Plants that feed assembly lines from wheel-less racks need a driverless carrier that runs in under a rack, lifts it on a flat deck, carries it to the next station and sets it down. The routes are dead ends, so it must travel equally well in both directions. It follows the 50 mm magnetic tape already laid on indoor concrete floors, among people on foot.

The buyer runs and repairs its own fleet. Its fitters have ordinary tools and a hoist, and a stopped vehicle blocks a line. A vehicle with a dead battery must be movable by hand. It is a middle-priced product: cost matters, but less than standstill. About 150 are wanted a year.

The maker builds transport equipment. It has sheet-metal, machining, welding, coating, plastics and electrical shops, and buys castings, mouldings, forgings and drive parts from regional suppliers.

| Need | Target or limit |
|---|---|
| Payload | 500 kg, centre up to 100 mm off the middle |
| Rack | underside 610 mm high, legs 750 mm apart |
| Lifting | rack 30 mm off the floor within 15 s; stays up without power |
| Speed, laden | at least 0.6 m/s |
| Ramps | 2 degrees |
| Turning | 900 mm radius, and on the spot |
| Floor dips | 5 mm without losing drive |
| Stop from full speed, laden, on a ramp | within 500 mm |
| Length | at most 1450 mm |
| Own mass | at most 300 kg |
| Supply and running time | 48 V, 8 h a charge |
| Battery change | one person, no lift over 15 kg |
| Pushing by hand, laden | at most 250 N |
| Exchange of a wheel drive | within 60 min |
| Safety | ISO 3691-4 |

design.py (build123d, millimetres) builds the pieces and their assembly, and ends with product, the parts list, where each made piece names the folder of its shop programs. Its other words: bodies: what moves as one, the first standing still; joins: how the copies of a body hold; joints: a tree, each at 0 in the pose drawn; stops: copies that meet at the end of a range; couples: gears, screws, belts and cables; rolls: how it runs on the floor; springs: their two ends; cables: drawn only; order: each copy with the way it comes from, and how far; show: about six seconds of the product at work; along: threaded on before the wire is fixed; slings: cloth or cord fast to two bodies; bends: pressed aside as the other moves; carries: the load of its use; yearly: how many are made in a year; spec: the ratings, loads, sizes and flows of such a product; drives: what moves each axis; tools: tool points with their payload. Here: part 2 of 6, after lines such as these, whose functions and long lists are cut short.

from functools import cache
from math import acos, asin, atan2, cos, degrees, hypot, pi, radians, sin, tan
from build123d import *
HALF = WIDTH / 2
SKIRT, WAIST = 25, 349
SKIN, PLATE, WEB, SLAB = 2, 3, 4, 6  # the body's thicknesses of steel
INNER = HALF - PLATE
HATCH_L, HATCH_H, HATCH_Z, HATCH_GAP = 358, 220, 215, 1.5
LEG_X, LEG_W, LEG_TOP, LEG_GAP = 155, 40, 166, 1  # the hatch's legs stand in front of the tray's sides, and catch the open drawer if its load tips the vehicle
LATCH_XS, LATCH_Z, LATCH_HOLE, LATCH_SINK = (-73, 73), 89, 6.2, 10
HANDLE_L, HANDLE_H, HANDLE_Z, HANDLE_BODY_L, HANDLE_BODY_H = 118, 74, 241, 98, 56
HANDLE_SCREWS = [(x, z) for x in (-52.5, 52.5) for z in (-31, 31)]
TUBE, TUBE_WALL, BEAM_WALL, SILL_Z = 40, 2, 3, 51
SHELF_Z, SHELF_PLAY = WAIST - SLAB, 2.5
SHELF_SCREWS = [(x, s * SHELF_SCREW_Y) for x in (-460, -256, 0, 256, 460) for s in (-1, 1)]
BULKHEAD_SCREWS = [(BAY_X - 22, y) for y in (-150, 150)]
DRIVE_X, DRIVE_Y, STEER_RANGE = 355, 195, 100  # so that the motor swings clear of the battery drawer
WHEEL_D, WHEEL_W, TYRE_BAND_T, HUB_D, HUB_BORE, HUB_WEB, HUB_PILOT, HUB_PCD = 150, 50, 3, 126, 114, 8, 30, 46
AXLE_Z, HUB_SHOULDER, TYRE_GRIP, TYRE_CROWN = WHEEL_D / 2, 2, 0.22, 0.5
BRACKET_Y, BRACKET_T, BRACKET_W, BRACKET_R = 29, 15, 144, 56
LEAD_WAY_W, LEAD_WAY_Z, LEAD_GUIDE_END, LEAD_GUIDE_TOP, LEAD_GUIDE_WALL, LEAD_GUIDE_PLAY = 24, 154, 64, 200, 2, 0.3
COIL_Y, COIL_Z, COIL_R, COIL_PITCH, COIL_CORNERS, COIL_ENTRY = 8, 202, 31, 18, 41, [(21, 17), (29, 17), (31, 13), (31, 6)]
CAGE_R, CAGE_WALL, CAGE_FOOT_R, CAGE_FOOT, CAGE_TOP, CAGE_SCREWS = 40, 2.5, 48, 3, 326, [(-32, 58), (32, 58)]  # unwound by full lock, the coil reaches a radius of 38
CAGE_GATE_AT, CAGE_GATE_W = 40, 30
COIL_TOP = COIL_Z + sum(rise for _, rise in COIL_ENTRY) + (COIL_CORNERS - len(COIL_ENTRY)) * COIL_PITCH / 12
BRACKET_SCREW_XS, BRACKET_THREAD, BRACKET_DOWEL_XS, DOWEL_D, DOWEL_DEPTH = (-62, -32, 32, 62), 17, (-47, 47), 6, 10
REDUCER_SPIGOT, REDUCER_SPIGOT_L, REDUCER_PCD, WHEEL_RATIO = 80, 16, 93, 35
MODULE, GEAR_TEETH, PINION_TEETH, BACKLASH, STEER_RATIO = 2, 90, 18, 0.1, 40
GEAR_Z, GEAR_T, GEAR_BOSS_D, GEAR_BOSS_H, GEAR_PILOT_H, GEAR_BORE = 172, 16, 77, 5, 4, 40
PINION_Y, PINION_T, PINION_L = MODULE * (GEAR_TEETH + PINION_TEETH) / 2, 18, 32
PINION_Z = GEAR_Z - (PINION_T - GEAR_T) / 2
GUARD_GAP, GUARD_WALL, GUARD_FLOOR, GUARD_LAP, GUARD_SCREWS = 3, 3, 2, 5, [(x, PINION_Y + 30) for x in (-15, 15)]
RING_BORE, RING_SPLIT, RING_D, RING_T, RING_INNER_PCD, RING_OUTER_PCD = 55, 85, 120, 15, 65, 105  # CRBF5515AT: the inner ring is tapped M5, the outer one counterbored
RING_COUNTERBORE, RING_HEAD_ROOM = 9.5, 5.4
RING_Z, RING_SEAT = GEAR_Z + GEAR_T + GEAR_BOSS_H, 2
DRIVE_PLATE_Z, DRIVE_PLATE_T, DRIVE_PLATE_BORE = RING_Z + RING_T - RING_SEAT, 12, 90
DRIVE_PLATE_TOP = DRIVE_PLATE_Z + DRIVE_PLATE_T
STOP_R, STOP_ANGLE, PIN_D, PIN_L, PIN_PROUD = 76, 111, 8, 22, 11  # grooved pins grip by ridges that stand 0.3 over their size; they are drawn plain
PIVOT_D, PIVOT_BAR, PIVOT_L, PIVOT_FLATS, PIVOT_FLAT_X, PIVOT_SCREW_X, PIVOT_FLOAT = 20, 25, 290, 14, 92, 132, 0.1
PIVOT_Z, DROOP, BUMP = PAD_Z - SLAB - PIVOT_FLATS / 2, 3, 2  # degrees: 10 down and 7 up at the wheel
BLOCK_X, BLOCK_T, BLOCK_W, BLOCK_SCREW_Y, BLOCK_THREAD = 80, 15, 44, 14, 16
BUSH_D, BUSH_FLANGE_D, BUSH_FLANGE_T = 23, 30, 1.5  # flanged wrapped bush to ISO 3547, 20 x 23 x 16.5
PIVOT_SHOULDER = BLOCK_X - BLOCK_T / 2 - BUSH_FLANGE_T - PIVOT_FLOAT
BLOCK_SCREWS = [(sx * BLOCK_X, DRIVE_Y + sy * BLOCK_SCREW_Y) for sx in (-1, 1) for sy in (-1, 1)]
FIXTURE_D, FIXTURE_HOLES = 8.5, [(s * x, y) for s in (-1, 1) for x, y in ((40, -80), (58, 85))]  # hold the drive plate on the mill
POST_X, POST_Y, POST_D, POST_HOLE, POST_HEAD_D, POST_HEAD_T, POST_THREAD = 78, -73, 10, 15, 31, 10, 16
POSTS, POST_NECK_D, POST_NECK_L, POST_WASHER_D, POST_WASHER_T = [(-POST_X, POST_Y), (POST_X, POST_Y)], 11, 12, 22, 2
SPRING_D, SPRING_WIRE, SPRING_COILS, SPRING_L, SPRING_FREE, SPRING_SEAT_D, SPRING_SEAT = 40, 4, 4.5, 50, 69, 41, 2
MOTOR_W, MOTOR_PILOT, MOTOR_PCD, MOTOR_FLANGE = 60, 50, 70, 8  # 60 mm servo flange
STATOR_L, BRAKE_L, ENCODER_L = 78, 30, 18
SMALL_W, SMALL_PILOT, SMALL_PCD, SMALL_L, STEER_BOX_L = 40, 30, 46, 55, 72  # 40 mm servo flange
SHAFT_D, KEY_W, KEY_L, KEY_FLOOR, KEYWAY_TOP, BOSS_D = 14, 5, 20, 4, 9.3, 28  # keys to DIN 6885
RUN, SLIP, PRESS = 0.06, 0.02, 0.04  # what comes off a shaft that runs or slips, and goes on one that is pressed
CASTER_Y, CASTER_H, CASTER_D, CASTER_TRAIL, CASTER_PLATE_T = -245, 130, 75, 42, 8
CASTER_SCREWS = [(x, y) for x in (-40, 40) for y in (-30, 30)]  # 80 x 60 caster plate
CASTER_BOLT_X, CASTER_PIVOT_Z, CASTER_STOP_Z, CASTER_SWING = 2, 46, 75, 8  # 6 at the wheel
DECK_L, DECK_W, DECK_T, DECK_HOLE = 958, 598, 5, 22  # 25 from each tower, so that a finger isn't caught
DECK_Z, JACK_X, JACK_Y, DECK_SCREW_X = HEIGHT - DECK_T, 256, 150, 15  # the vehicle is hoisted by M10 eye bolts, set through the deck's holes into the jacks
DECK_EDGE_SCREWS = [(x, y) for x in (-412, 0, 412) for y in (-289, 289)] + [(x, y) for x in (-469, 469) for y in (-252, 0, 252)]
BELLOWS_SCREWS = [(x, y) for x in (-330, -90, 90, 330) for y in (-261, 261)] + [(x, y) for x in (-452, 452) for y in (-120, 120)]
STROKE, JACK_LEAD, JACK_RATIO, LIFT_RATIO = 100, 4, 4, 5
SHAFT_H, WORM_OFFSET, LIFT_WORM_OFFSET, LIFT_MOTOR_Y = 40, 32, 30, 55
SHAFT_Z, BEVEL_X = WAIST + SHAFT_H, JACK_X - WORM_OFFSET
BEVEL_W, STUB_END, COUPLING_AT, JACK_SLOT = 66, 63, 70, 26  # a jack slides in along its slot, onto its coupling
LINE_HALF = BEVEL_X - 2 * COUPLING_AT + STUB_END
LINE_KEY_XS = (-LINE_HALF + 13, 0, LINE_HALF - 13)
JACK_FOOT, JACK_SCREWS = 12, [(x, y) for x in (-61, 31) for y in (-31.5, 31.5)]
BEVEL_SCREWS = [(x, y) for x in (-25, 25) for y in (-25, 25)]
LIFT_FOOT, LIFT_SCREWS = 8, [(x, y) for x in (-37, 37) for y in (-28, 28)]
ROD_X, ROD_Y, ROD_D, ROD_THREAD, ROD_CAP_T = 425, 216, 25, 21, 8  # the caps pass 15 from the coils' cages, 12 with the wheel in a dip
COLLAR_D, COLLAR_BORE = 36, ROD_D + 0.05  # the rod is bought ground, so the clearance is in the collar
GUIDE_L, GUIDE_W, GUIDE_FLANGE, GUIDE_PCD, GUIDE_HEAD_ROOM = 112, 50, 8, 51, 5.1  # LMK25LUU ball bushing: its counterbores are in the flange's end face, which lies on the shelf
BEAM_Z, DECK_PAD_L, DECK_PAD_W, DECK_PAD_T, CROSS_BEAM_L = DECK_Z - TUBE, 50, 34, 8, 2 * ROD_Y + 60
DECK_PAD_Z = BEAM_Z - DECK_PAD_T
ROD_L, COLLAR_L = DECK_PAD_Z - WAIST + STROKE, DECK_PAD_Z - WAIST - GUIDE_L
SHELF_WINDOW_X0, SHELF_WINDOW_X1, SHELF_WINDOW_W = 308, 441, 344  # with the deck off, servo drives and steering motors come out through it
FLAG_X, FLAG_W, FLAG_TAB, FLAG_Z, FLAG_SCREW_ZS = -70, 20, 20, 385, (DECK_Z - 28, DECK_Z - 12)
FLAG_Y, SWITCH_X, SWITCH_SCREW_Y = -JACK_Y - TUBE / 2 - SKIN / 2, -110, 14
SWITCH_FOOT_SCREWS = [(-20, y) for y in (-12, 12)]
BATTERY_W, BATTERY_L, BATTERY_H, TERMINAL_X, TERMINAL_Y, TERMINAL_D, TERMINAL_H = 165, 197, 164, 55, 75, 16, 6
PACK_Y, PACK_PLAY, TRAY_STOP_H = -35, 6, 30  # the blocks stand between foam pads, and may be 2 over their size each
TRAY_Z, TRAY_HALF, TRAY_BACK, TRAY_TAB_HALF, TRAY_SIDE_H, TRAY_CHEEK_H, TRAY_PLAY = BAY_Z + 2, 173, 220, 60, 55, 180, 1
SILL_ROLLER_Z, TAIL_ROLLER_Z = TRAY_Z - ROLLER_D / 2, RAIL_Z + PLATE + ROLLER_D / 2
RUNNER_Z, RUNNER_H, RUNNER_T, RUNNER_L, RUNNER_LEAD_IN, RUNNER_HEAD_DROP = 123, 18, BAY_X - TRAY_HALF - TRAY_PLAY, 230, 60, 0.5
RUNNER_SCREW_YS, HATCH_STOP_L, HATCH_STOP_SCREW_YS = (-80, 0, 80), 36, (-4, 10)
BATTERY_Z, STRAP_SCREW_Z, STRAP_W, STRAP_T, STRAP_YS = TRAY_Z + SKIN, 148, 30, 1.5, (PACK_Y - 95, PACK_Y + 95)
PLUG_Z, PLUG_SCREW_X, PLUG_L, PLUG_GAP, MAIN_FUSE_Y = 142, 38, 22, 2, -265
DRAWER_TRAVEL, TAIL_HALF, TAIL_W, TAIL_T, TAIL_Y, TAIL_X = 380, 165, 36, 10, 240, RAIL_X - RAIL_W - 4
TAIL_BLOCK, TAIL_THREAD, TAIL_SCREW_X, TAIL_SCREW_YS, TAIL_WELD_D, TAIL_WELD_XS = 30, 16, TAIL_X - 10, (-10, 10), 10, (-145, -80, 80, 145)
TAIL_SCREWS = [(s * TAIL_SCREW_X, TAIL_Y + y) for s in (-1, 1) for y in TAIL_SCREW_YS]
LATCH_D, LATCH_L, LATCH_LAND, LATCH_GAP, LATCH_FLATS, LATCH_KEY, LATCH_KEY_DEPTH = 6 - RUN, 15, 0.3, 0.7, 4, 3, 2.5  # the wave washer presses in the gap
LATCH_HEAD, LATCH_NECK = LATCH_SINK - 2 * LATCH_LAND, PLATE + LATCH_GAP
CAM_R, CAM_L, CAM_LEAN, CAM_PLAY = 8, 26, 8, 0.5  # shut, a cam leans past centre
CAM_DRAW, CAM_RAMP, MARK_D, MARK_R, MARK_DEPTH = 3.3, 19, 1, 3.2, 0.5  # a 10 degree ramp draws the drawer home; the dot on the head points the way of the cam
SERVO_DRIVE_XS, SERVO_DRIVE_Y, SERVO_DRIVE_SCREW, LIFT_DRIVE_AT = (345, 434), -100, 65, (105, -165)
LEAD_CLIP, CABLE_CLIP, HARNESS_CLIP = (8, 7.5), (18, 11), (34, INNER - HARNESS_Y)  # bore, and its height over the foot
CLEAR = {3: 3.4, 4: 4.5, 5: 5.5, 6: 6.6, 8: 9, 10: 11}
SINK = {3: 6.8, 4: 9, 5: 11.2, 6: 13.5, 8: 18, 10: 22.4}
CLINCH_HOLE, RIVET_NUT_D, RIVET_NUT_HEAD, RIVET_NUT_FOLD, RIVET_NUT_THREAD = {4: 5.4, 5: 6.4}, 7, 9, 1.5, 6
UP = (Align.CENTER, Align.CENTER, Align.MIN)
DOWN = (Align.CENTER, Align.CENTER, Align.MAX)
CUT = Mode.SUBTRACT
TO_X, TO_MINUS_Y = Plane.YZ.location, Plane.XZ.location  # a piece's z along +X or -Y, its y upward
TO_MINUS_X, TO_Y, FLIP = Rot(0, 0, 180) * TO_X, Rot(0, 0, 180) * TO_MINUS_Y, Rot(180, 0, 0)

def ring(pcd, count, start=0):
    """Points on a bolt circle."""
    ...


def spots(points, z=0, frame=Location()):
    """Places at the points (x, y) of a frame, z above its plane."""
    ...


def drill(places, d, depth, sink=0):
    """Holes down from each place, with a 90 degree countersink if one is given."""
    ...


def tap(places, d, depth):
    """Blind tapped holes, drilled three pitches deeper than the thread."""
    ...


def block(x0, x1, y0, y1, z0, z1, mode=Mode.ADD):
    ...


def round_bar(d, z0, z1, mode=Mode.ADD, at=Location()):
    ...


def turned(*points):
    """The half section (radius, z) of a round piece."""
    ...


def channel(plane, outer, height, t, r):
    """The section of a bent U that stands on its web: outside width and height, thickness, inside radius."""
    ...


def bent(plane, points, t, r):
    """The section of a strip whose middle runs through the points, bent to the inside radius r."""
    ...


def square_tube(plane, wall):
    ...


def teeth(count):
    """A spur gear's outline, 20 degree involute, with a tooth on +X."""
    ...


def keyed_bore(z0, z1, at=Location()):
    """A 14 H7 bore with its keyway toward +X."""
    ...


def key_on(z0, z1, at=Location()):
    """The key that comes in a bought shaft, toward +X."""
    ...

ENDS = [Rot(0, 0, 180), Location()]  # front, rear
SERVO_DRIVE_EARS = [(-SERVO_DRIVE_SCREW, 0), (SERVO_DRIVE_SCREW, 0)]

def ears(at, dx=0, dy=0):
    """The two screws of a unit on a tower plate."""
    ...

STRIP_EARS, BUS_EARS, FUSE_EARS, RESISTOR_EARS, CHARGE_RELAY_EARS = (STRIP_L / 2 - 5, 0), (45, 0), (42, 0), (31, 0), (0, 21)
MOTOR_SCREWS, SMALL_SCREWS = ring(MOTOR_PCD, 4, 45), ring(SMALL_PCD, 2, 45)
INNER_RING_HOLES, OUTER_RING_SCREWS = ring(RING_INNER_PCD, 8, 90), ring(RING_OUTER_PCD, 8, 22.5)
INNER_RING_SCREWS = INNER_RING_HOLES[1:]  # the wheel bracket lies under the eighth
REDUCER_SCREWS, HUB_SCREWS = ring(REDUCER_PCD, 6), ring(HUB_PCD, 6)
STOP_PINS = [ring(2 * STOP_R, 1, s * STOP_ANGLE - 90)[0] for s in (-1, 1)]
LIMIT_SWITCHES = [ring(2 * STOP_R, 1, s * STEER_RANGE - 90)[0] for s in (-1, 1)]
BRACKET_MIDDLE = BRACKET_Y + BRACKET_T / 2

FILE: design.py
@cache
def make_drive_plate():
    """The swing arm: the springs stand on its outer end, and its two prongs take the pivot blocks."""
    ear, nose, tail, web = POST_X + 23, POST_Y - 23, DRIVE_Y + BLOCK_W / 2, DRIVE_Y - 15  # the web between the prongs reaches the blocks
    side = [(ear, nose), (ear, -50), (88, -30), (88, 40), (75, 62), (75, 145), (90, 168), (90, tail), (55, tail), (55, web)]
    with BuildPart() as plate:
        with BuildSketch() as outline:
            Polygon(*side, *((-x, y) for x, y in side[::-1]), align=None)
            fillet([v for v in outline.vertices() if v.Y < tail - 1], 12)
            fillet([v for v in outline.vertices() if v.Y > tail - 1], 3)
        extrude(amount=DRIVE_PLATE_T)
        round_bar(DRIVE_PLATE_BORE, 0, DRIVE_PLATE_T, CUT)
        round_bar(RING_D, 0, RING_SEAT, CUT)  # centres the slewing ring
        drill(spots([(0, PINION_Y)], DRIVE_PLATE_T), MOTOR_PILOT, DRIVE_PLATE_T)
        drill(spots(MOTOR_SCREWS, DRIVE_PLATE_T, Pos(0, PINION_Y)), 5, DRIVE_PLATE_T)
        drill(spots(OUTER_RING_SCREWS, DRIVE_PLATE_T), 5, DRIVE_PLATE_T)
        drill(spots(GUARD_SCREWS + CAGE_SCREWS, DRIVE_PLATE_T), 4, DRIVE_PLATE_T)
        drill(spots(POSTS, DRIVE_PLATE_T), POST_HOLE, DRIVE_PLATE_T)
        drill(spots(POSTS, DRIVE_PLATE_T), SPRING_SEAT_D, SPRING_SEAT)
        drill(spots(FIXTURE_HOLES, DRIVE_PLATE_T), FIXTURE_D, DRIVE_PLATE_T)
        drill(spots(BLOCK_SCREWS, DRIVE_PLATE_T), CLEAR[8], DRIVE_PLATE_T)
        drill(spots(STOP_PINS + LIMIT_SWITCHES, DRIVE_PLATE_T), PIN_D, DRIVE_PLATE_T)
    return plate.part


@cache
def make_pivot_block():
    """About its bore, with the side of the bush's flange at z = 0."""
    top = DRIVE_PLATE_Z - PIVOT_Z
    with BuildPart() as pivot:
        with BuildSketch():
            Circle(BLOCK_W / 2)
            Rectangle(BLOCK_W, top, align=(Align.CENTER, Align.MIN))
        extrude(amount=-BLOCK_T)
        drill([Location()], BUSH_D, BLOCK_T)
        tap(spots([(-BLOCK_SCREW_Y, 0), (BLOCK_SCREW_Y, 0)], 0, Pos(0, top, -BLOCK_T / 2) * Rot(-90, 0, 0)), 8, BLOCK_THREAD)
    return pivot.part


@cache
def make_pivot_shaft():
    """Its flats lie against the wheel pad, and its shoulders take the wheel's pull from the bushes' flanges."""
    half = PIVOT_L / 2
    with BuildPart() as shaft:
        round_bar(PIVOT_D - RUN, -half, half, at=TO_X)
        chamfer(shaft.edges().filter_by(GeomType.CIRCLE), 1)
        round_bar(PIVOT_BAR, -PIVOT_SHOULDER, PIVOT_SHOULDER, at=TO_X)
        for x0, x1 in ((-half, -PIVOT_FLAT_X), (PIVOT_FLAT_X, half)):
            block(x0, x1, -PIVOT_D, PIVOT_D, PIVOT_FLATS / 2, PIVOT_D, CUT)
            block(x0, x1, -PIVOT_D, PIVOT_D, -PIVOT_D, -PIVOT_FLATS / 2, CUT)
        drill(spots([(-PIVOT_SCREW_X, 0), (PIVOT_SCREW_X, 0)], PIVOT_FLATS / 2), CLEAR[8], PIVOT_FLATS)
    return shaft.part


@cache
def make_steering_gear():
    """Also the turntable: the wheel bracket hangs under it."""
    boss, top, pilot = GEAR_T + GEAR_BOSS_H, GEAR_T + GEAR_BOSS_H + GEAR_PILOT_H, (RING_BORE - SLIP) / 2
    with BuildPart() as gear:
        extrude(teeth(GEAR_TEETH), amount=GEAR_T, dir=(0, 0, 1))
        revolve(turned((0, GEAR_T), (GEAR_BOSS_D / 2, GEAR_T), (GEAR_BOSS_D / 2, boss), (pilot, boss), (pilot, top - 0.5), (pilot - 0.5, top), (0, top)), Axis.Z)
        revolve(turned((0, 0), (GEAR_BORE / 2 + 2, 0), (GEAR_BORE / 2, 2), (GEAR_BORE / 2, top - 2), (GEAR_BORE / 2 + 2, top), (0, top)), Axis.Z, mode=CUT)
        drill(spots(INNER_RING_SCREWS, boss), CLEAR[5], boss)
        drill(spots([(x, BRACKET_MIDDLE) for x in BRACKET_SCREW_XS], GEAR_T), CLEAR[8], GEAR_T, SINK[8])
        drill(spots([(x, BRACKET_MIDDLE) for x in BRACKET_DOWEL_XS], GEAR_T), DOWEL_D, GEAR_T)
        drill(spots([(0, -STOP_R)], GEAR_T), PIN_D, GEAR_T)
    return gear.part


@cache
def make_steering_pinion():
    with BuildPart() as pinion:
        extrude(teeth(PINION_TEETH), amount=PINION_T, dir=(0, 0, 1))
        round_bar(BOSS_D, PINION_T, PINION_L)
        keyed_bore(0, PINION_L)
        drill([Pos(BOSS_D / 2, 0, (PINION_T + PINION_L) / 2) * TO_X], 5, BOSS_D / 2)
    return pinion.part


@cache
def make_pinion_guard():
    """Shuts the nip of the steering gears from below and from both sides; about the steering axis."""
    inside, tips, floor = MODULE * (PINION_TEETH + 2) / 2 + GUARD_GAP, MODULE * (GEAR_TEETH + 2) / 2, PINION_Z - 1
    with BuildPart() as guard:
        with BuildSketch(Plane.XY.offset(DRIVE_PLATE_Z)):
            with Locations((0, GUARD_SCREWS[0][1] - 4)):
                RectangleRounded(42, 20, 4)
            with Locations(GUARD_SCREWS):
                Circle(CLEAR[4] / 2, mode=CUT)
        extrude(amount=-GUARD_WALL)
        for r, z, mode in ((inside + GUARD_WALL, floor - GUARD_FLOOR, Mode.ADD), (inside, floor, CUT)):
            with BuildSketch(Plane.XY.offset(z)):
                SlotCenterToCenter(2 * PINION_Y, 2 * r, rotation=90)
                Rectangle(4 * r, 4 * PINION_Y, align=(Align.CENTER, Align.MAX), mode=CUT)
            extrude(amount=DRIVE_PLATE_Z - z, mode=mode)
        round_bar(2 * (tips + GUARD_GAP), floor, DRIVE_PLATE_Z, CUT)
        round_bar(2 * (tips - GUARD_LAP), 0, DRIVE_PLATE_Z, CUT)
    return guard.part


@cache
def make_wheel_bracket():
    """About the axle, with its wheel side at z = 0."""
    top = GEAR_Z - AXLE_Z
    edge = Pos(0, top, -BRACKET_T / 2) * Rot(-90, 0, 0)
    with BuildPart() as bracket:
        with BuildSketch():
            Circle(BRACKET_R)
            Polygon((-BRACKET_R, 0), (BRACKET_R, 0), (BRACKET_W / 2, top - 35), (BRACKET_W / 2, top), (-BRACKET_W / 2, top), (-BRACKET_W / 2, top - 35), align=None)
        extrude(amount=-BRACKET_T)
        drill(spots([(0, 0)]), REDUCER_SPIGOT, BRACKET_T)
        block(-LEAD_WAY_W / 2, LEAD_WAY_W / 2, LEAD_WAY_Z - AXLE_Z, top, -BRACKET_T, 0, CUT)  # open, so that the motor's leads are laid in with their plugs on
        drill(spots(REDUCER_SCREWS), CLEAR[5], BRACKET_T)
        tap(spots([(x, 0) for x in BRACKET_SCREW_XS], 0, edge), 8, BRACKET_THREAD)
        drill(spots([(x, 0) for x in BRACKET_DOWEL_XS], 0, edge), DOWEL_D, DOWEL_DEPTH)
    return bracket.part


@cache
def make_lead_guide():
    """Carries the motor's leads over the tyre and lines the gear's bore; about the steering axis. It is caught between the bracket's notch and the gear."""
    width, tube = LEAD_WAY_W - 2 * LEAD_GUIDE_PLAY, GEAR_BORE - 2 * LEAD_GUIDE_PLAY
    with BuildPart() as guide:
        for wall, mode in ((0, Mode.ADD), (LEAD_GUIDE_WALL, CUT)):
            round_bar(tube - 2 * wall, LEAD_WAY_Z + wall, LEAD_GUIDE_TOP, mode)
            block(wall - width / 2, width / 2 - wall, 0, LEAD_GUIDE_END, LEAD_WAY_Z + wall, GEAR_Z - LEAD_GUIDE_PLAY, mode)
        block(-width, width, LEAD_GUIDE_END - 9, LEAD_GUIDE_END - 4, GEAR_Z - 7, GEAR_Z - 4, CUT)  # for the tie that grips the leads
    return guide.part


@cache
def make_coil_cage():
    """Stands on the drive plate round the leads' coil, and keeps it from the lift's rod and the spring bridge; about the steering axis."""
    middle, sill = Pos(0, COIL_Y), COIL_TOP - 7
    with BuildPart() as cage:
        with BuildSketch(Plane.XY.offset(DRIVE_PLATE_TOP)):
            with Locations(middle):
                Circle(CAGE_FOOT_R)
            with Locations((0, CAGE_SCREWS[0][1] - 13)):
                RectangleRounded(2 * CAGE_SCREWS[1][0] + 14, 40, 7)
            with Locations(CAGE_SCREWS):
                Circle(CLEAR[4] / 2, mode=CUT)
        extrude(amount=CAGE_FOOT)
        round_bar(2 * (CAGE_R + CAGE_WALL), DRIVE_PLATE_TOP, CAGE_TOP, at=middle)
        round_bar(2 * CAGE_R, DRIVE_PLATE_TOP, CAGE_TOP, CUT, middle)
        chamfer(cage.edges().group_by(Axis.Z)[-1], 0.6)
        with BuildSketch(Plane(middle * Rot(0, 0, CAGE_GATE_AT) * Plane.YZ.location)):  # the leads' way out
            with Locations((0, CAGE_TOP)):
                RectangleRounded(CAGE_GATE_W, 2 * (CAGE_TOP - sill), 6)
        extrude(amount=2 * CAGE_R, mode=CUT)
    return cage.part


@cache
def make_wheel_hub():
    """A cup round the reducer; the tyre is pressed on up to the shoulder."""
    rim, bore, pilot, half = HUB_D / 2, HUB_BORE / 2, HUB_PILOT / 2, WHEEL_W / 2
    lip, mouth = rim + HUB_SHOULDER, -half - HUB_SHOULDER
    with BuildPart() as hub:
        revolve(turned((bore + 0.5, mouth), (lip, mouth), (lip, -half), (rim, -half), (rim, half - 1), (rim - 1, half), (pilot, half), (pilot, half - HUB_WEB + 0.5),
                       (pilot + 0.5, half - HUB_WEB), (bore, half - HUB_WEB), (bore, mouth + 0.5)), Axis.Z)
        drill(spots(HUB_SCREWS, half), CLEAR[6], HUB_WEB, SINK[6])
    return hub.part


@cache
def make_spring():
    with BuildPart() as spring:
        round_bar(SPRING_D, 0, SPRING_L)
        round_bar(SPRING_D - 2 * SPRING_WIRE, 0, SPRING_L, CUT)
    return spring.part


# ======== Lift

JACK_SPOTS = [end * Pos(JACK_X, s * JACK_Y) for end in ENDS for s in (-1, 1)]
ROD_SPOTS = [end * Pos(ROD_X, s * ROD_Y) for end in ENDS for s in (-1, 1)]
BEVEL_SPOTS = [end * Pos(BEVEL_X, 0) for end in ENDS]
GUIDE_SCREWS = ring(GUIDE_PCD, 4, 45)
SHELF_SINKS = spots(SHELF_SCREWS) + [p for end in ENDS for p in spots(BULKHEAD_SCREWS, 0, end)]
DECK_SCREWS = [(sx * DECK_SCREW_X, sy * JACK_Y) for sx in (-1, 1) for sy in (-1, 1)]
LIFT_DRIVE_SPOT = Pos(*LIFT_DRIVE_AT) * Rot(0, 0, 90)


@cache
def make_shelf():
    with BuildPart() as shelf:
        with BuildSketch():
            RectangleRounded(DECK_L, 2 * (INNER - SHELF_PLAY), 3)
            with Locations([(s * (SHELF_WINDOW_X0 + SHELF_WINDOW_X1) / 2, 0) for s in (-1, 1)]):
                RectangleRounded(SHELF_WINDOW_X1 - SHELF_WINDOW_X0, SHELF_WINDOW_W, 6, mode=CUT)
            with Locations((-85, 150), (85, 150)):
                RectangleRounded(90, 170, 15, mode=CUT)
            with Locations((-15, -150)):
                RectangleRounded(130, 170, 15, mode=CUT)
            with Locations([(sx * JACK_X, sy * (JACK_Y + JACK_SLOT / 2)) for sx in (-1, 1) for sy in (-1, 1)]):
                SlotCenterToCenter(JACK_SLOT, JACK_SLOT, rotation=90, mode=CUT)
            with Locations(*ROD_SPOTS):
                Circle(COLLAR_D / 2 + 1, mode=CUT)
        extrude(amount=-SLAB)
        drill(SHELF_SINKS, CLEAR[6], SLAB, SINK[6])
        drill([p for spot in JACK_SPOTS for p in spots(JACK_SCREWS, 0, spot)], 6, SLAB)
        drill([p for spot in BEVEL_SPOTS for p in spots(BEVEL_SCREWS, 0, spot)] + spots(LIFT_SCREWS), 6, SLAB)
        drill([p for spot in ROD_SPOTS for p in spots(GUIDE_SCREWS, 0, spot)], 5, SLAB)
        drill(spots(BELLOWS_SCREWS) + spots(SWITCH_FOOT_SCREWS, 0, Pos(SWITCH_X, FLAG_Y)) + spots(SERVO_DRIVE_EARS, 0, LIFT_DRIVE_SPOT), 4, SLAB)
    return shelf.part


@cache
def make_line_shaft():
    with BuildPart() as shaft:
        Cylinder((SHAFT_D - SLIP) / 2, 2 * LINE_HALF, rotation=(0, 90, 0))
        chamfer(shaft.edges().filter_by(GeomType.CIRCLE), 0.5)
        with BuildSketch(Plane.XY.offset(KEY_FLOOR)):
            with Locations([(x, 0) for x in LINE_KEY_XS]):
                SlotOverall(KEY_L, KEY_W)
        extrude(amount=KEY_W, mode=CUT)
    return shaft.part


@cache
def make_guide_rod():
    with BuildPart() as rod:
        Cylinder(ROD_D / 2, ROD_L, align=DOWN)
        chamfer(rod.edges().filter_by(GeomType.CIRCLE), 1)
        tap([Location(), Pos(0, 0, -ROD_L) * FLIP], 10, ROD_THREAD)
    return rod.part


@cache
def make_stop_collar():
    """The lower stop: it stands between deck pad and bushing, and its set screw only keeps it up."""
    with BuildPart() as collar:
        Cylinder(COLLAR_D / 2, COLLAR_L)
        Cylinder(COLLAR_BORE / 2, COLLAR_L, mode=CUT)
        chamfer(collar.edges().filter_by(GeomType.CIRCLE), 0.5)
        drill([Pos(COLLAR_D / 2, 0, 0) * TO_X], 5, COLLAR_D / 2)
    return collar.part


@cache
def make_rod_cap():
    """The upper stop: it rises through the shelf and meets the bushing's flange."""
    with BuildPart() as cap:
        Cylinder(COLLAR_D / 2, ROD_CAP_T, align=DOWN)
        chamfer(cap.edges().filter_by(GeomType.CIRCLE).sort_by(Axis.Z)[-1], 0.5)
        drill([Location()], CLEAR[10], ROD_CAP_T, SINK[10])
    return cap.part


@cache
def make_deck_beam():
    with BuildPart() as beam:
        extrude(square_tube(Plane.YZ, BEAM_WALL), amount=ROD_X - TUBE / 2, both=True)
        drill(spots([(-JACK_X, 0), (JACK_X, 0)], TUBE / 2), DECK_HOLE, TUBE)
        drill(spots([(-DECK_SCREW_X, 0), (DECK_SCREW_X, 0)], TUBE / 2), RIVET_NUT_D, BEAM_WALL, RIVET_NUT_HEAD)
        drill(spots([(FLAG_X, z - BEAM_Z - TUBE / 2) for z in FLAG_SCREW_ZS], TUBE / 2, TO_MINUS_Y), 3, BEAM_WALL)
    return beam.part


@cache
def make_cross_beam():
    with BuildPart() as beam:
        extrude(square_tube(Plane.XZ, BEAM_WALL), amount=CROSS_BEAM_L / 2, both=True)
        drill(spots([(0, -ROD_Y), (0, ROD_Y)], TUBE / 2), DECK_HOLE, TUBE)
    return beam.part


@cache
def make_deck_pad():
    """All eight are faced and drilled in one set-up of the welded frame, so that rods and spindles stand square and in place."""
    with BuildPart() as pad:
        with BuildSketch():
            RectangleRounded(DECK_PAD_L, DECK_PAD_W, 4)
            Circle(CLEAR[10] / 2, mode=CUT)
        extrude(amount=DECK_PAD_T)
    return pad.part


@cache
def make_deck():
    with BuildPart() as deck:
        with BuildSketch():
            RectangleRounded(DECK_L, DECK_W, 2)
            with Locations(*JACK_SPOTS):
                Circle(DECK_HOLE / 2, mode=CUT)
        extrude(amount=-DECK_T)
        drill(spots(DECK_SCREWS), CLEAR[5], DECK_T, SINK[5])
        drill(spots(DECK_EDGE_SCREWS), CLEAR[3], DECK_T, SINK[3])
    return deck.part


@cache
def make_upper_flange():
    with BuildPart() as flange:
        with BuildSketch():
            RectangleRounded(DECK_L - 1, DECK_W - 1, 2)
            RectangleRounded(DECK_L - 42, DECK_W - 50, 5, mode=CUT)
        extrude(amount=-PLATE)
        drill(spots(DECK_EDGE_SCREWS), 3, PLATE)
    return flange.part


@cache
def make_lower_flange():
    with BuildPart() as flange:
        with BuildSketch():
            RectangleRounded(DECK_L, DECK_W, 2)
            RectangleRounded(2 * ROD_X + TUBE + 3, DECK_W - 92, 3, mode=CUT)  # passes over the deck frame
            with Locations(*ROD_SPOTS):
                RectangleRounded(GUIDE_W + 6, GUIDE_W + 6, 5, mode=CUT)  # round the ball bushings
            with Locations(BELLOWS_SCREWS):
                Circle(CLEAR[4] / 2, mode=CUT)
        extrude(amount=SKIN)
    return flange.part


@cache
def make_flag():
    """Its tab darkens the lower switch when the deck is down and the upper one when it is up; the slots set it."""
    top, left, right = FLAG_SCREW_ZS[1] + 7, -FLAG_W / 2, FLAG_W / 2
    with BuildPart() as flag:
        with BuildSketch(Plane.XZ) as outline:
            Polygon((left - FLAG_TAB, FLAG_Z - 6), (right, FLAG_Z - 6), (right, top), (left, top), (left, FLAG_Z + 6), (left - FLAG_TAB, FLAG_Z + 6), align=None)
            fillet(outline.vertices(), 2)
            with Locations([(0, z) for z in FLAG_SCREW_ZS]):
                SlotOverall(CLEAR[3] + 4, CLEAR[3], rotation=90, mode=CUT)
        extrude(amount=SKIN / 2, both=True)
    return flag.part


@cache
def make_switch_bracket():
    low = FLAG_Z - WAIST
    with BuildPart() as bracket:
        extrude(bent(Plane.XZ, [(-30, PLATE / 2), (-PLATE / 2, PLATE / 2), (-PLATE / 2, low + STROKE + 8)], PLATE, PLATE), amount=22, both=True)
        with BuildSketch():
            with Locations(SWITCH_FOOT_SCREWS):
                SlotOverall(CLEAR[4] + 3, CLEAR[4], rotation=90)  # centre the switches on the flag
        extrude(amount=PLATE, mode=CUT)
        drill(spots([(s * SWITCH_SCREW_Y, z) for s in (-1, 1) for z in (low, low + STROKE)], 0, TO_X), 3, PLATE)
    return bracket.part


# ======== Battery drawer

MAIN_FUSE_SCREWS = ears((0, MAIN_FUSE_Y), *FUSE_EARS)
TAIL_AXLE = Pos(TAIL_X, 0, TAIL_ROLLER_Z - TRAY_Z) * TO_X


@cache
def make_hatch():
    with BuildPart() as hatch:
        with BuildSketch():
            RectangleRounded(HATCH_L - 2 * HATCH_GAP, HATCH_H - 2 * HATCH_GAP, 1.5)
            with Locations((0, HANDLE_Z - HATCH_Z)):
                RectangleRounded(HANDLE_BODY_L + 1, HANDLE_BODY_H + 1, 5, mode=CUT)
        extrude(amount=PLATE)
        drill(spots(HANDLE_SCREWS, PLATE, Pos(0, HANDLE_Z - HATCH_Z)), CLEAR[4], PLATE)
    return hatch.part


@cache
def make_hatch_leg():
    """Drawn on the hatch's face, with y up from the floor; its back is milled to clear the sill."""
    with BuildPart() as leg:
        block(-LEG_W / 2, LEG_W / 2, SKIRT, LEG_TOP, 0, SLAB)
        chamfer(leg.edges().group_by(Axis.Z)[-1], 1)
        block(-LEG_W, LEG_W, 0, HATCH_Z - HATCH_H / 2 + HATCH_GAP, 0, LEG_GAP, CUT)
    return leg.part


@cache
def make_tray():
    """Floor and sides run on past the plug's tab, to the tail bar."""
    relief = TRAY_BACK - 3 * SKIN
    with BuildPart() as tray:
        extrude(channel(Plane.XZ.offset(INNER), 2 * TRAY_HALF, TRAY_CHEEK_H, SKIN, SKIN), amount=-INNER - TAIL_Y - TAIL_W / 2)
        block(-TRAY_TAB_HALF - PLATE, TRAY_TAB_HALF + PLATE, relief, HALF, 0, SKIN, CUT)
        with BuildSketch(Plane.YZ):
            Polygon((25 - INNER, TRAY_CHEEK_H), (150 - INNER, TRAY_SIDE_H), (HALF, TRAY_SIDE_H), (HALF, TRAY_CHEEK_H), align=None)
        extrude(amount=HALF, both=True, mode=CUT)
        extrude(bent(Plane.YZ, [(relief, SKIN / 2), (TRAY_BACK - SKIN / 2, SKIN / 2), (TRAY_BACK - SKIN / 2, TRAY_SIDE_H)], SKIN, SKIN), amount=TRAY_TAB_HALF, both=True)
        flank = (CAM_R + (BATTERY_Z - LATCH_Z) * sin(radians(CAM_LEAN))) / cos(radians(CAM_LEAN))
        shut, entry = LATCH_GAP + WEB + CAM_PLAY - INNER, CAM_L + 3
        notch = [(-flank, -HALF), (entry, -HALF), (entry, shut + CAM_DRAW), (3 + CAM_RAMP, shut + CAM_DRAW), (3, shut), (-flank, shut)]
        with BuildSketch():  # a cam swings up into each notch, rides along the ramp of its back edge, and leans on its end
            with Locations([(x, 0) for x in LATCH_XS]):
                Polygon(*notch, align=None)
        extrude(amount=SKIN, mode=CUT)
        drill(spots(TAIL_SCREWS, SKIN), CLEAR[6], SKIN)
        drill(spots([(x, TAIL_Y) for x in TAIL_WELD_XS], SKIN), TAIL_WELD_D, SKIN)  # for the tail bar's plug welds
        drill(spots(MAIN_FUSE_SCREWS, SKIN), 4, SKIN)  # for clinch studs M4
        for face in (Pos(TRAY_HALF, 0, 0) * TO_X, Pos(-TRAY_HALF, 0, 0) * TO_MINUS_X):
            drill(spots([(y, STRAP_SCREW_Z - TRAY_Z) for y in STRAP_YS], 0, face), CLINCH_HOLE[5], SKIN)
        drill(spots([(s * PLUG_SCREW_X, PLUG_Z - TRAY_Z) for s in (-1, 1)], TRAY_BACK, TO_Y), 4, SKIN)  # for clinch studs M4
    return tray.part


@cache
def make_tray_stop():
    with BuildPart() as stop:
        with BuildSketch(Plane.XZ):
            Rectangle(2 * TRAY_HALF - 16, TRAY_STOP_H, align=(Align.CENTER, Align.MIN))
        extrude(amount=PLATE)
    return stop.part


@cache
def make_tail_bar():
    """Plug welded on the tray's floor, under the plug; it takes the screws of the tail brackets, and their pull to the tray's sides."""
    with BuildPart() as bar:
        with BuildSketch():
            RectangleRounded(2 * TAIL_HALF, TAIL_W, 3)
        extrude(amount=TAIL_T)
        drill(spots(TAIL_SCREWS, TAIL_T, Pos(0, -TAIL_Y)), 6, TAIL_T)
    return bar.part


@cache
def make_tail_bracket():
    """A length of square bar under the tray, whose underside is z = 0; a tail roller is screwed into it with thread locker."""
    with BuildPart() as bracket:
        block(TAIL_X - TAIL_BLOCK, TAIL_X, -TAIL_W / 2, TAIL_W / 2, -TAIL_BLOCK, 0)
        drill(spots([(TAIL_SCREW_X, y) for y in TAIL_SCREW_YS]), CLEAR[6], TAIL_BLOCK)
        tap([TAIL_AXLE], 8, TAIL_THREAD)
    return bracket.part

@cache
def make_battery_strap():
    """Drawn on its back; the slots let it be pressed down on the blocks before its screws are tightened."""
    outer, screw = 2 * (TRAY_HALF + STRAP_T), BATTERY_Z + BATTERY_H + STRAP_T - STRAP_SCREW_Z
    with BuildPart() as strap:
        extrude(channel(Plane.XZ, outer, screw + 12, STRAP_T, STRAP_T), amount=STRAP_W / 2, both=True)
        with BuildSketch(Plane.YZ):
            with Locations((0, screw)):
                SlotOverall(10, CLEAR[5], rotation=90)
        extrude(amount=outer, both=True, mode=CUT)
    return strap.part


@cache
def make_runner():
    """Guides the tray's side; its near end is bevelled to lead it in."""
    half, lead_in = RUNNER_L / 2, RUNNER_T * tan(radians(RUNNER_LEAD_IN)) / 2
    with BuildPart() as runner:
        with BuildSketch(Plane.YZ):
            Polygon((-half - lead_in, 0), (half, 0), (half, RUNNER_T), (lead_in - half, RUNNER_T), align=None)
        extrude(amount=RUNNER_H / 2, both=True)
        drill(spots([(0, y) for y in RUNNER_SCREW_YS], RUNNER_T), CLEAR[5], RUNNER_T, SINK[5] + 2 * RUNNER_HEAD_DROP)
    return runner.part


@cache
def make_hatch_stop():
    """Guides the tray at the sill; the hatch shuts on its end."""
    with BuildPart() as stop:
        Box(RUNNER_H, HATCH_STOP_L, RUNNER_T, align=UP)
        drill(spots([(0, y) for y in HATCH_STOP_SCREW_YS], RUNNER_T), CLEAR[5], RUNNER_T, SINK[5] + 2 * RUNNER_HEAD_DROP)
    return stop.part


@cache
def make_latch_spindle():
    """Lies flush in the sill and is turned with a hexagon key."""
    head, neck, thread = LATCH_HEAD / 2, LATCH_D / 2, 5 / 2
    with BuildPart() as spindle:
        revolve(turned((0, 0), (head, 0), (head, -LATCH_LAND), (neck, neck - head - LATCH_LAND), (neck, -LATCH_NECK), (thread, -LATCH_NECK), (thread, 0.5 - LATCH_L),
                       (thread - 0.5, -LATCH_L), (0, -LATCH_L)), Axis.Z)
        block(LATCH_FLATS / 2, head, -head, head, -LATCH_L, -LATCH_NECK, CUT)
        block(-head, -LATCH_FLATS / 2, -head, head, -LATCH_L, -LATCH_NECK, CUT)
        with BuildSketch():
            RegularPolygon(LATCH_KEY / 2, 6, major_radius=False)
        extrude(amount=-LATCH_KEY_DEPTH, mode=CUT)
        drill([Location()], LATCH_KEY, LATCH_KEY_DEPTH + 0.5)
        drill([Pos(0, MARK_R)], MARK_D, MARK_DEPTH)
    return spindle.part


@cache
def make_latch_cam():
    with BuildPart() as cam:
        with BuildSketch():
            with Locations((0, CAM_L / 2)):
                SlotCenterToCenter(CAM_L, 2 * CAM_R, rotation=90)
        extrude(amount=-WEB)
        with BuildSketch():
            Circle((5 + 0.2) / 2)
            Rectangle(LATCH_FLATS + 0.2, CAM_R, mode=Mode.INTERSECT)
        extrude(amount=-WEB, mode=CUT)
    return cam.part


# ======== Bought units

SERVO_SOCKET_XS, SERVO_SOCKET_Y, SERVO_SOCKET_Z = (50, 30, 10, -10, -30, -50), 20, 42
SUPPLY, MOTOR, ENCODER, STO, CAN_IN, CAN_OUT = range(6)  # the sockets on top of a drive; the STO plug also brings the quick stop and the brake's 24 V
RELEASE_SOCKET, MONITOR_SOCKET = ((-65, y, CABLE_CLIP[1]) for y in (25, -25))  # in its end: one is wired straight to the brake's coil, the other to the encoder
MOTOR_PLUG_Z, ENCODER_PLUG_Z, PLUG_OUT = -58, -STATOR_L - BRAKE_L - ENCODER_L / 2, 12
STEER_BOX_TAPS = [Pos(x, -y, STEER_BOX_L) for x, y in SMALL_SCREWS]
EAR = 3  # thickness of the mounting ears of electrical units
ALONG_Y, ALONG_MINUS_X = Plane((0, 0, 0), (0, 0, 1), (0, 1, 0)).location, Plane((0, 0, 0), (0, 0, 1), (-1, 0, 0)).location  # shafts, with their keys on top


def motor_section(width, screws, z0, z1):
    """A length of a servo motor's body, fluted at the corners for its screws."""
    block(-width / 2, width / 2, -width / 2, width / 2, z0, z1)
    for x, y in screws:
        round_bar(width / 12 + 6, z0, z1, CUT, Pos(x * 1.03, y * 1.03))
        with Locations((x * 1.03, y * 1.03, z0)):
            Box(width, width, z1 - z0, align=tuple(Align.MIN if v > 0 else Align.MAX for v in (x, y, 1)), mode=CUT)


@cache
def make_servo_stator():
    with BuildPart() as stator:
        motor_section(MOTOR_W, MOTOR_SCREWS, -STATOR_L, -MOTOR_FLANGE)
        with BuildSketch():
            RectangleRounded(MOTOR_W, MOTOR_W, 5)
        extrude(amount=-MOTOR_FLANGE)
        round_bar(MOTOR_PILOT, 0, 3)
        block(-9, 9, MOTOR_W / 2, MOTOR_W / 2 + PLUG_OUT, MOTOR_PLUG_Z - 11, MOTOR_PLUG_Z + 11)
        round_bar(32, -68.2, -11.8, CUT)
        round_bar(SHAFT_D + RUN, -STATOR_L, 3, CUT)
        drill(spots(MOTOR_SCREWS), CLEAR[5], MOTOR_FLANGE)
    return stator.part


@cache
def make_servo_brake():
    with BuildPart() as brake:
        motor_section(MOTOR_W, MOTOR_SCREWS, -STATOR_L - BRAKE_L, -STATOR_L)
        round_bar(SHAFT_D + RUN, -STATOR_L - BRAKE_L, -STATOR_L, CUT)
    return brake.part


@cache
def make_servo_encoder():
    front = -STATOR_L - BRAKE_L
    with BuildPart() as encoder:
        motor_section(MOTOR_W, MOTOR_SCREWS, front - ENCODER_L, front)
        block(-7, 7, MOTOR_W / 2, MOTOR_W / 2 + PLUG_OUT, ENCODER_PLUG_Z - 7, ENCODER_PLUG_Z + 7)
        round_bar(SHAFT_D + RUN, front - 11, front, CUT)
    return encoder.part


@cache
def make_servo_rotor():
    with BuildPart() as rotor:
        round_bar(SHAFT_D, -STATOR_L - BRAKE_L - 10, 30)
        round_bar(31, -68, -12)
        key_on(8, 28)
    return rotor.part


@cache
def make_wheel_reducer():
    with BuildPart() as housing:
        round_bar(REDUCER_SPIGOT - SLIP, -REDUCER_SPIGOT_L, 0)
        round_bar(104, 0, 10)
        round_bar(76, 10, 40)
        round_bar(MOTOR_PILOT, -REDUCER_SPIGOT_L, 3.5 - REDUCER_SPIGOT_L, CUT)
        round_bar(24 + RUN, -REDUCER_SPIGOT_L, 20, CUT)
        round_bar(58 + RUN, 19.8, 40, CUT)
        drill(spots(REDUCER_SCREWS, 10), 5, 10)
        drill(spots(MOTOR_SCREWS, REDUCER_SPIGOT_L, FLIP), 5, 12)
    return housing.part


@cache
def make_wheel_sun():
    with BuildPart() as sun:
        round_bar(24, -10, 18)
        round_bar(10, 18, 30)
        keyed_bore(-10, 14)
    return sun.part


HUB_SEAT = BRACKET_Y + WHEEL_W / 2 - HUB_WEB


@cache
def make_wheel_carrier():
    with BuildPart() as carrier:
        round_bar(58, 20, 40.2)
        round_bar(62, 40.2, HUB_SEAT)
        round_bar(HUB_PILOT - SLIP, HUB_SEAT, HUB_SEAT + HUB_WEB)
        round_bar(11, 20, 30.2, CUT)
        drill(spots(HUB_SCREWS, HUB_SEAT), 6, 12)
    return carrier.part


@cache
def make_tyre():
    """Crowned, as it leans a little with its swing arm."""
    band, tread, half = HUB_D / 2 + TYRE_BAND_T, WHEEL_D / 2, WHEEL_W / 2
    with BuildPart() as tyre:
        with BuildSketch(Plane.XZ) as section:
            with BuildLine():
                Polyline((tread - TYRE_CROWN, -half), (band, -half), (band, half), (tread - TYRE_CROWN, half))
                ThreePointArc((tread - TYRE_CROWN, half), (tread, 0), (tread - TYRE_CROWN, -half))
            make_face()
            fillet(section.vertices().group_by(Axis.X)[-1], 3)
        revolve(axis=Axis.Z)
    return tyre.part


@cache
def make_pivot_bush():
    with BuildPart() as bush:
        round_bar(BUSH_FLANGE_D, 0, BUSH_FLANGE_T)
        round_bar(BUSH_D + PRESS, -BLOCK_T, 0)
        round_bar(PIVOT_D, -BLOCK_T, BUSH_FLANGE_T, CUT)
    return bush.part


@cache
def make_tyre_band():
    with BuildPart() as band:
        Cylinder(HUB_D / 2 + TYRE_BAND_T, WHEEL_W)
        Cylinder((HUB_D - TYRE_GRIP) / 2, WHEEL_W, mode=CUT)
    return band.part


@cache
def make_inner_ring():
    with BuildPart() as race:
        round_bar(RING_SPLIT - RUN, 0, RING_T)
        revolve(turned((RING_SPLIT / 2 - 1, 3), (RING_SPLIT / 2 + 3.5, RING_T / 2), (RING_SPLIT / 2 - 1, RING_T - 3)), Axis.Z)  # the rollers as one ridge
        round_bar(RING_BORE, 0, RING_T, CUT)
        drill(spots(INNER_RING_HOLES, RING_T), 5, RING_T)
    return race.part


@cache
def make_outer_ring():
    with BuildPart() as race:
        round_bar(RING_D - SLIP, 0, RING_T)
        round_bar(RING_SPLIT, 0, RING_T, CUT)
        revolve(turned((RING_SPLIT / 2 - 1, 3 - RUN), (RING_SPLIT / 2 + 3.5 + RUN, RING_T / 2), (RING_SPLIT / 2 - 1, RING_T - 3 + RUN)), Axis.Z, mode=CUT)
        drill(spots(OUTER_RING_SCREWS, RING_T), CLEAR[5], RING_T)
        drill(spots(OUTER_RING_SCREWS, RING_HEAD_ROOM), RING_COUNTERBORE, RING_HEAD_ROOM)
    return race.part


@cache
def make_steering_gearbox():
    with BuildPart() as housing:
        with BuildSketch():
            RectangleRounded(MOTOR_W, MOTOR_W, 5)
        extrude(amount=MOTOR_FLANGE)
        round_bar(MOTOR_PILOT - SLIP, 1 - DRIVE_PLATE_T, 0)
        round_bar(52, MOTOR_FLANGE, STEER_BOX_L - 12)
        with BuildSketch(Plane.XY.offset(STEER_BOX_L)):
            RectangleRounded(42, 42, 4)
        extrude(amount=-12)
        round_bar(SHAFT_D + RUN, -DRIVE_PLATE_T, 10, CUT)
        round_bar(40 + RUN, 9.8, 36.2, CUT)
        round_bar(16 + RUN, 36, STEER_BOX_L, CUT)
        round_bar(SMALL_PILOT, STEER_BOX_L - 3, STEER_BOX_L, CUT)
        drill(spots(MOTOR_SCREWS, MOTOR_FLANGE), CLEAR[5], MOTOR_FLANGE)
        drill(STEER_BOX_TAPS, 4, 10)
    return housing.part


@cache
def make_steering_carrier():
    tip = PINION_Z - DRIVE_PLATE_TOP
    with BuildPart() as carrier:
        round_bar(SHAFT_D, tip, 10)
        round_bar(40, 10, 36)
        key_on(tip + 2, tip + 30)
        round_bar(9, 27.8, 36, CUT)
    return carrier.part


@cache
def make_steering_sun():
    with BuildPart() as sun:
        round_bar(16, 40, STEER_BOX_L - 4)
        round_bar(8, 28, 40)
        round_bar(8, STEER_BOX_L - 25, STEER_BOX_L, CUT)
        block(3, 5, -4, 4, STEER_BOX_L - 25, STEER_BOX_L - 6)  # bears on the flat of the motor's shaft
    return sun.part


@cache
def make_steering_stator():
    with BuildPart() as stator:
        motor_section(SMALL_W, ring(SMALL_PCD, 4, 45), -SMALL_L, -5)
        with BuildSketch():
            RectangleRounded(SMALL_W, SMALL_W, 3)
        extrude(amount=-5)
        round_bar(SMALL_PILOT, 0, 2.5)
        block(-7, 7, SMALL_W / 2, SMALL_W / 2 + PLUG_OUT, -24, -8)
        round_bar(20, -48.2, -7.8, CUT)
        round_bar(8 + RUN, -SMALL_L, 2.5, CUT)
        drill(spots(SMALL_SCREWS), CLEAR[4], 5)
    return stator.part


@cache
def make_steering_encoder():
    with BuildPart() as encoder:
        motor_section(SMALL_W, ring(SMALL_PCD, 4, 45), -SMALL_L - ENCODER_L, -SMALL_L)
        block(-6, 6, SMALL_W / 2, SMALL_W / 2 + PLUG_OUT, -SMALL_L - 14, -SMALL_L - 2)
        round_bar(8 + RUN, -SMALL_L - 9, -SMALL_L, CUT)
    return encoder.part


@cache
def make_steering_rotor():
    with BuildPart() as rotor:
        round_bar(8, -SMALL_L - 8, 25)
        round_bar(19, -48, -8)
        block(3, 5, -4, 4, 5, 25, CUT)
    return rotor.part


@cache
def make_limit_switch():
    """M8 x 1 barrel, its face at z = 0, with its lock nut."""
    nut = DRIVE_PLATE_TOP - GEAR_Z - GEAR_T - PIN_PROUD - 1.5
    with BuildPart() as switch:
        round_bar(8, 0, 26)
        with BuildSketch(Plane.XY.offset(nut)):
            RegularPolygon(6.5, 6, major_radius=False)
        extrude(amount=4)
    return switch.part


@cache
def make_caster_plate():
    with BuildPart() as plate:
        with BuildSketch(Plane.XY.offset(CASTER_H)):
            RectangleRounded(105, 85, 8)
        extrude(amount=-CASTER_PLATE_T)
        round_bar(66, 108.2, CASTER_H - CASTER_PLATE_T)
        round_bar(40 + RUN, 108, 113, CUT)
        round_bar(52 + RUN, 112.8, 118.2, CUT)
        drill(spots(CASTER_SCREWS, CASTER_H), CLEAR[8], CASTER_PLATE_T)
    return plate.part


CASTER_AXLE = Pos(-CASTER_TRAIL, 0, CASTER_D / 2) * TO_MINUS_Y
CASTER_PIVOT = Pos(CASTER_BOLT_X, 0, CASTER_PIVOT_Z) * TO_Y


@cache
def make_caster_fork():
    """Side plates with two through bolts."""
    bolts = [(CASTER_BOLT_X, CASTER_STOP_Z), (CASTER_BOLT_X, CASTER_PIVOT_Z)]
    with BuildPart() as fork:
        round_bar(40, 108, 113)
        round_bar(52, 113, 118)
        block(-30, 24, -38, 38, 102, 108)
        with BuildSketch(Plane.XZ.offset(34), Plane.XZ.offset(-38)) as cheek:
            Polygon((-30, 104), (-30, 84), (-22, 66), (-16, 34), (20, 34), (24, 70), (24, 104), align=None)
            fillet([v for v in cheek.vertices() if v.Y < 100], 9)
        extrude(amount=4)
        for x, z in bolts:
            round_bar(8, -34, 34, at=Pos(x, 0, z) * TO_MINUS_Y)
        for face in (Plane.XZ, Plane(TO_Y)):
            hand = face.x_dir.X
            with BuildSketch(face.offset(38)):
                with Locations([(hand * x, z) for x, z in bolts]):
                    Circle(9)
            extrude(amount=1.5)
            with BuildSketch(face.offset(39.5)):
                with Locations([(hand * x, z) for x, z in bolts]):
                    RegularPolygon(6.5, 6, major_radius=False)
            extrude(amount=5)
    return fork.part


@cache
def make_caster_arm():
    """Two arms, the axle, and the plate that the pad stands on."""
    with BuildPart() as arm:
        with BuildSketch(Plane.XZ.offset(29.8), Plane.XZ.offset(-33.8)) as outline:
            Polygon((-CASTER_TRAIL - 12, 26), (-CASTER_TRAIL + 8, 26), (12, 36), (12, 84), (-30, 84), (-CASTER_TRAIL - 12, 50), align=None)
            fillet(outline.vertices(), 6)
        extrude(amount=4)
        block(-29, -11, -30, 30, 80, 84)
        round_bar(12, -30, 30, at=CASTER_AXLE)
        for face in (Plane.XZ, Plane(TO_Y)):
            with BuildSketch(face.offset(33.8)):
                with Locations((-face.x_dir.X * CASTER_TRAIL, CASTER_D / 2)):
                    RegularPolygon(6.5, 6, major_radius=False)
            extrude(amount=5)
        round_bar(8 + RUN, -34, 34, CUT, CASTER_PIVOT)
        with BuildSketch(Plane.XZ):
            with Locations((CASTER_BOLT_X, CASTER_PIVOT_Z)):
                SlotArc(Edge.make_circle(CASTER_STOP_Z - CASTER_PIVOT_Z, start_angle=90, end_angle=90 + CASTER_SWING), 8 + SLIP)
        extrude(amount=34, both=True, mode=CUT)
    return arm.part


@cache
def make_caster_pad():
    with BuildPart() as pad:
        block(-29, -11, -28, 28, 84, 102)
    return pad.part


@cache
def make_caster_wheel():
    with BuildPart() as wheel:
        Cylinder(CASTER_D / 2, 59.4)
        round_bar(CASTER_D, -2, 2, CUT)
        fillet(wheel.edges().filter_by(GeomType.CIRCLE), 3)
        round_bar(30, -2, 2)
        round_bar(12 + RUN, -30, 30, CUT)
    return wheel.part


JACK_WORM = Pos(-WORM_OFFSET, 0, SHAFT_H) * ALONG_Y
JACK_STUB = JACK_Y - 2 * COUPLING_AT + STUB_END
JACK_TOP = DECK_PAD_Z - WAIST


@cache
def make_jack_housing():
    with BuildPart() as housing:
        with BuildSketch():
            with Locations((-15, 0)):
                RectangleRounded(110, 85, 8)
        extrude(amount=JACK_FOOT)
        round_bar(64, JACK_FOOT, 74)
        round_bar(42, 74, 2 * SHAFT_H)
        round_bar(40, -42.5, 42.5, at=JACK_WORM)
        block(-WORM_OFFSET - 12, -WORM_OFFSET + 12, -38, 38, JACK_FOOT, SHAFT_H)
        round_bar(21, 0, 2 * SHAFT_H, CUT)
        round_bar(30 + RUN, 5.8, 74.2, CUT)
        round_bar(44, 28.8, 51.2, CUT)
        round_bar(21, -20.2, 20.2, CUT, JACK_WORM)
        round_bar(SHAFT_D + RUN, -43, 43, CUT, JACK_WORM)
        drill(spots(JACK_SCREWS, JACK_FOOT), CLEAR[8], JACK_FOOT)
    return housing.part


@cache
def make_jack_worm():
    with BuildPart() as worm:
        round_bar(SHAFT_D, -JACK_STUB, JACK_STUB)
        round_bar(20, -20, 20)
        key_on(JACK_STUB - 25, JACK_STUB - 3)
        key_on(3 - JACK_STUB, 25 - JACK_STUB)
    return worm.part


@cache
def make_jack_wheel():
    """The bronze worm wheel, whose bore is the nut."""
    with BuildPart() as wheel:
        round_bar(30, 6, 74)
        round_bar(43, 29, 51)
        round_bar(20 + RUN, 0, 2 * SHAFT_H, CUT)
    return wheel.part


@cache
def make_jack_spindle():
    with BuildPart() as spindle:
        round_bar(20, -STROKE - 4, JACK_TOP - 25)
        round_bar(32, JACK_TOP - 25, JACK_TOP)
        drill([Pos(0, 0, JACK_TOP)], 10, 21)
    return spindle.part


@cache
def make_bevel_box():
    """About its shafts' crossing. It is the same above and below: the rear one lies upside down, so that all four jacks rise together."""
    with BuildPart() as housing:
        Box(BEVEL_W, BEVEL_W, 2 * SHAFT_H)
        fillet(housing.edges().filter_by(Axis.Z), 4)
        round_bar(44, -BEVEL_W / 2 - 3, BEVEL_W / 2 + 3, at=ALONG_Y)
        round_bar(44, 0, BEVEL_W / 2 + 3, at=ALONG_MINUS_X)
        block(-20.2, 20.2, -20.2, 20.2, -21, 21, CUT)
        round_bar(SHAFT_D + RUN, -BEVEL_W, BEVEL_W, CUT, ALONG_Y)
        round_bar(SHAFT_D + RUN, 0, BEVEL_W, CUT, ALONG_MINUS_X)
        drill(spots(BEVEL_SCREWS, SHAFT_H), CLEAR[6], 2 * SHAFT_H)
    return housing.part


def bevel_wheel():
    """A mitre wheel as its pitch cone, with the shaft and key on its side."""
    revolve(turned((0, 11), (10.5, 11), (18.5, 19), (18.5, 20), (SHAFT_D / 2, 20), (SHAFT_D / 2, STUB_END), (0, STUB_END)), Axis.Z)
    key_on(STUB_END - 24, STUB_END - 3)


@cache
def make_bevel_input():
    with BuildPart() as shaft:
        bevel_wheel()
    return shaft.part


@cache
def make_bevel_output():
    with BuildPart() as shaft:
        bevel_wheel()
        round_bar(SHAFT_D, -STUB_END, 11)
        round_bar(20, -20, -15)
        key_on(3 - STUB_END, 24 - STUB_END)
    return shaft.part


LIFT_AXLE = Pos(0, 0, SHAFT_H) * ALONG_MINUS_X
LIFT_FLANGE = Pos(0, LIFT_MOTOR_Y, SHAFT_H + LIFT_WORM_OFFSET) * TO_MINUS_Y


@cache
def make_lift_reducer():
    with BuildPart() as housing:
        with BuildSketch():
            RectangleRounded(90, 76, 6)
        extrude(amount=LIFT_FOOT)
        with BuildSketch(Plane.YZ):
            with Locations((0, 50)):
                RectangleRounded(76, 92, 12)
        extrude(amount=28, both=True)
        with BuildSketch(Plane(LIFT_FLANGE)):
            RectangleRounded(MOTOR_W + 2, MOTOR_W + 2, 5)
        extrude(amount=LIFT_MOTOR_Y - 38)
        round_bar(MOTOR_PILOT, 0, 3.5, CUT, LIFT_FLANGE)
        round_bar(24 + RUN, 0, 34.2, CUT, LIFT_FLANGE)
        round_bar(18 + RUN, 34, 85.2, CUT, LIFT_FLANGE)
        round_bar(25 + RUN, -30, 30, CUT, LIFT_AXLE)
        round_bar(42, -10.2, 10.2, CUT, LIFT_AXLE)
        drill(spots(MOTOR_SCREWS, 0, LIFT_FLANGE * FLIP), 5, 12)
        drill(spots(LIFT_SCREWS, LIFT_FOOT), CLEAR[6], LIFT_FOOT)
    return housing.part


@cache
def make_lift_worm():
    with BuildPart() as worm:
        round_bar(24, 6, 34)
        round_bar(18, 34, 85)
        keyed_bore(6, 30)
    return worm.part


@cache
def make_lift_wheel():
    with BuildPart() as wheel:
        Cylinder(25 / 2, 63)
        Cylinder(41 / 2, 20)
        keyed_bore(-32, 32)
    return wheel.part
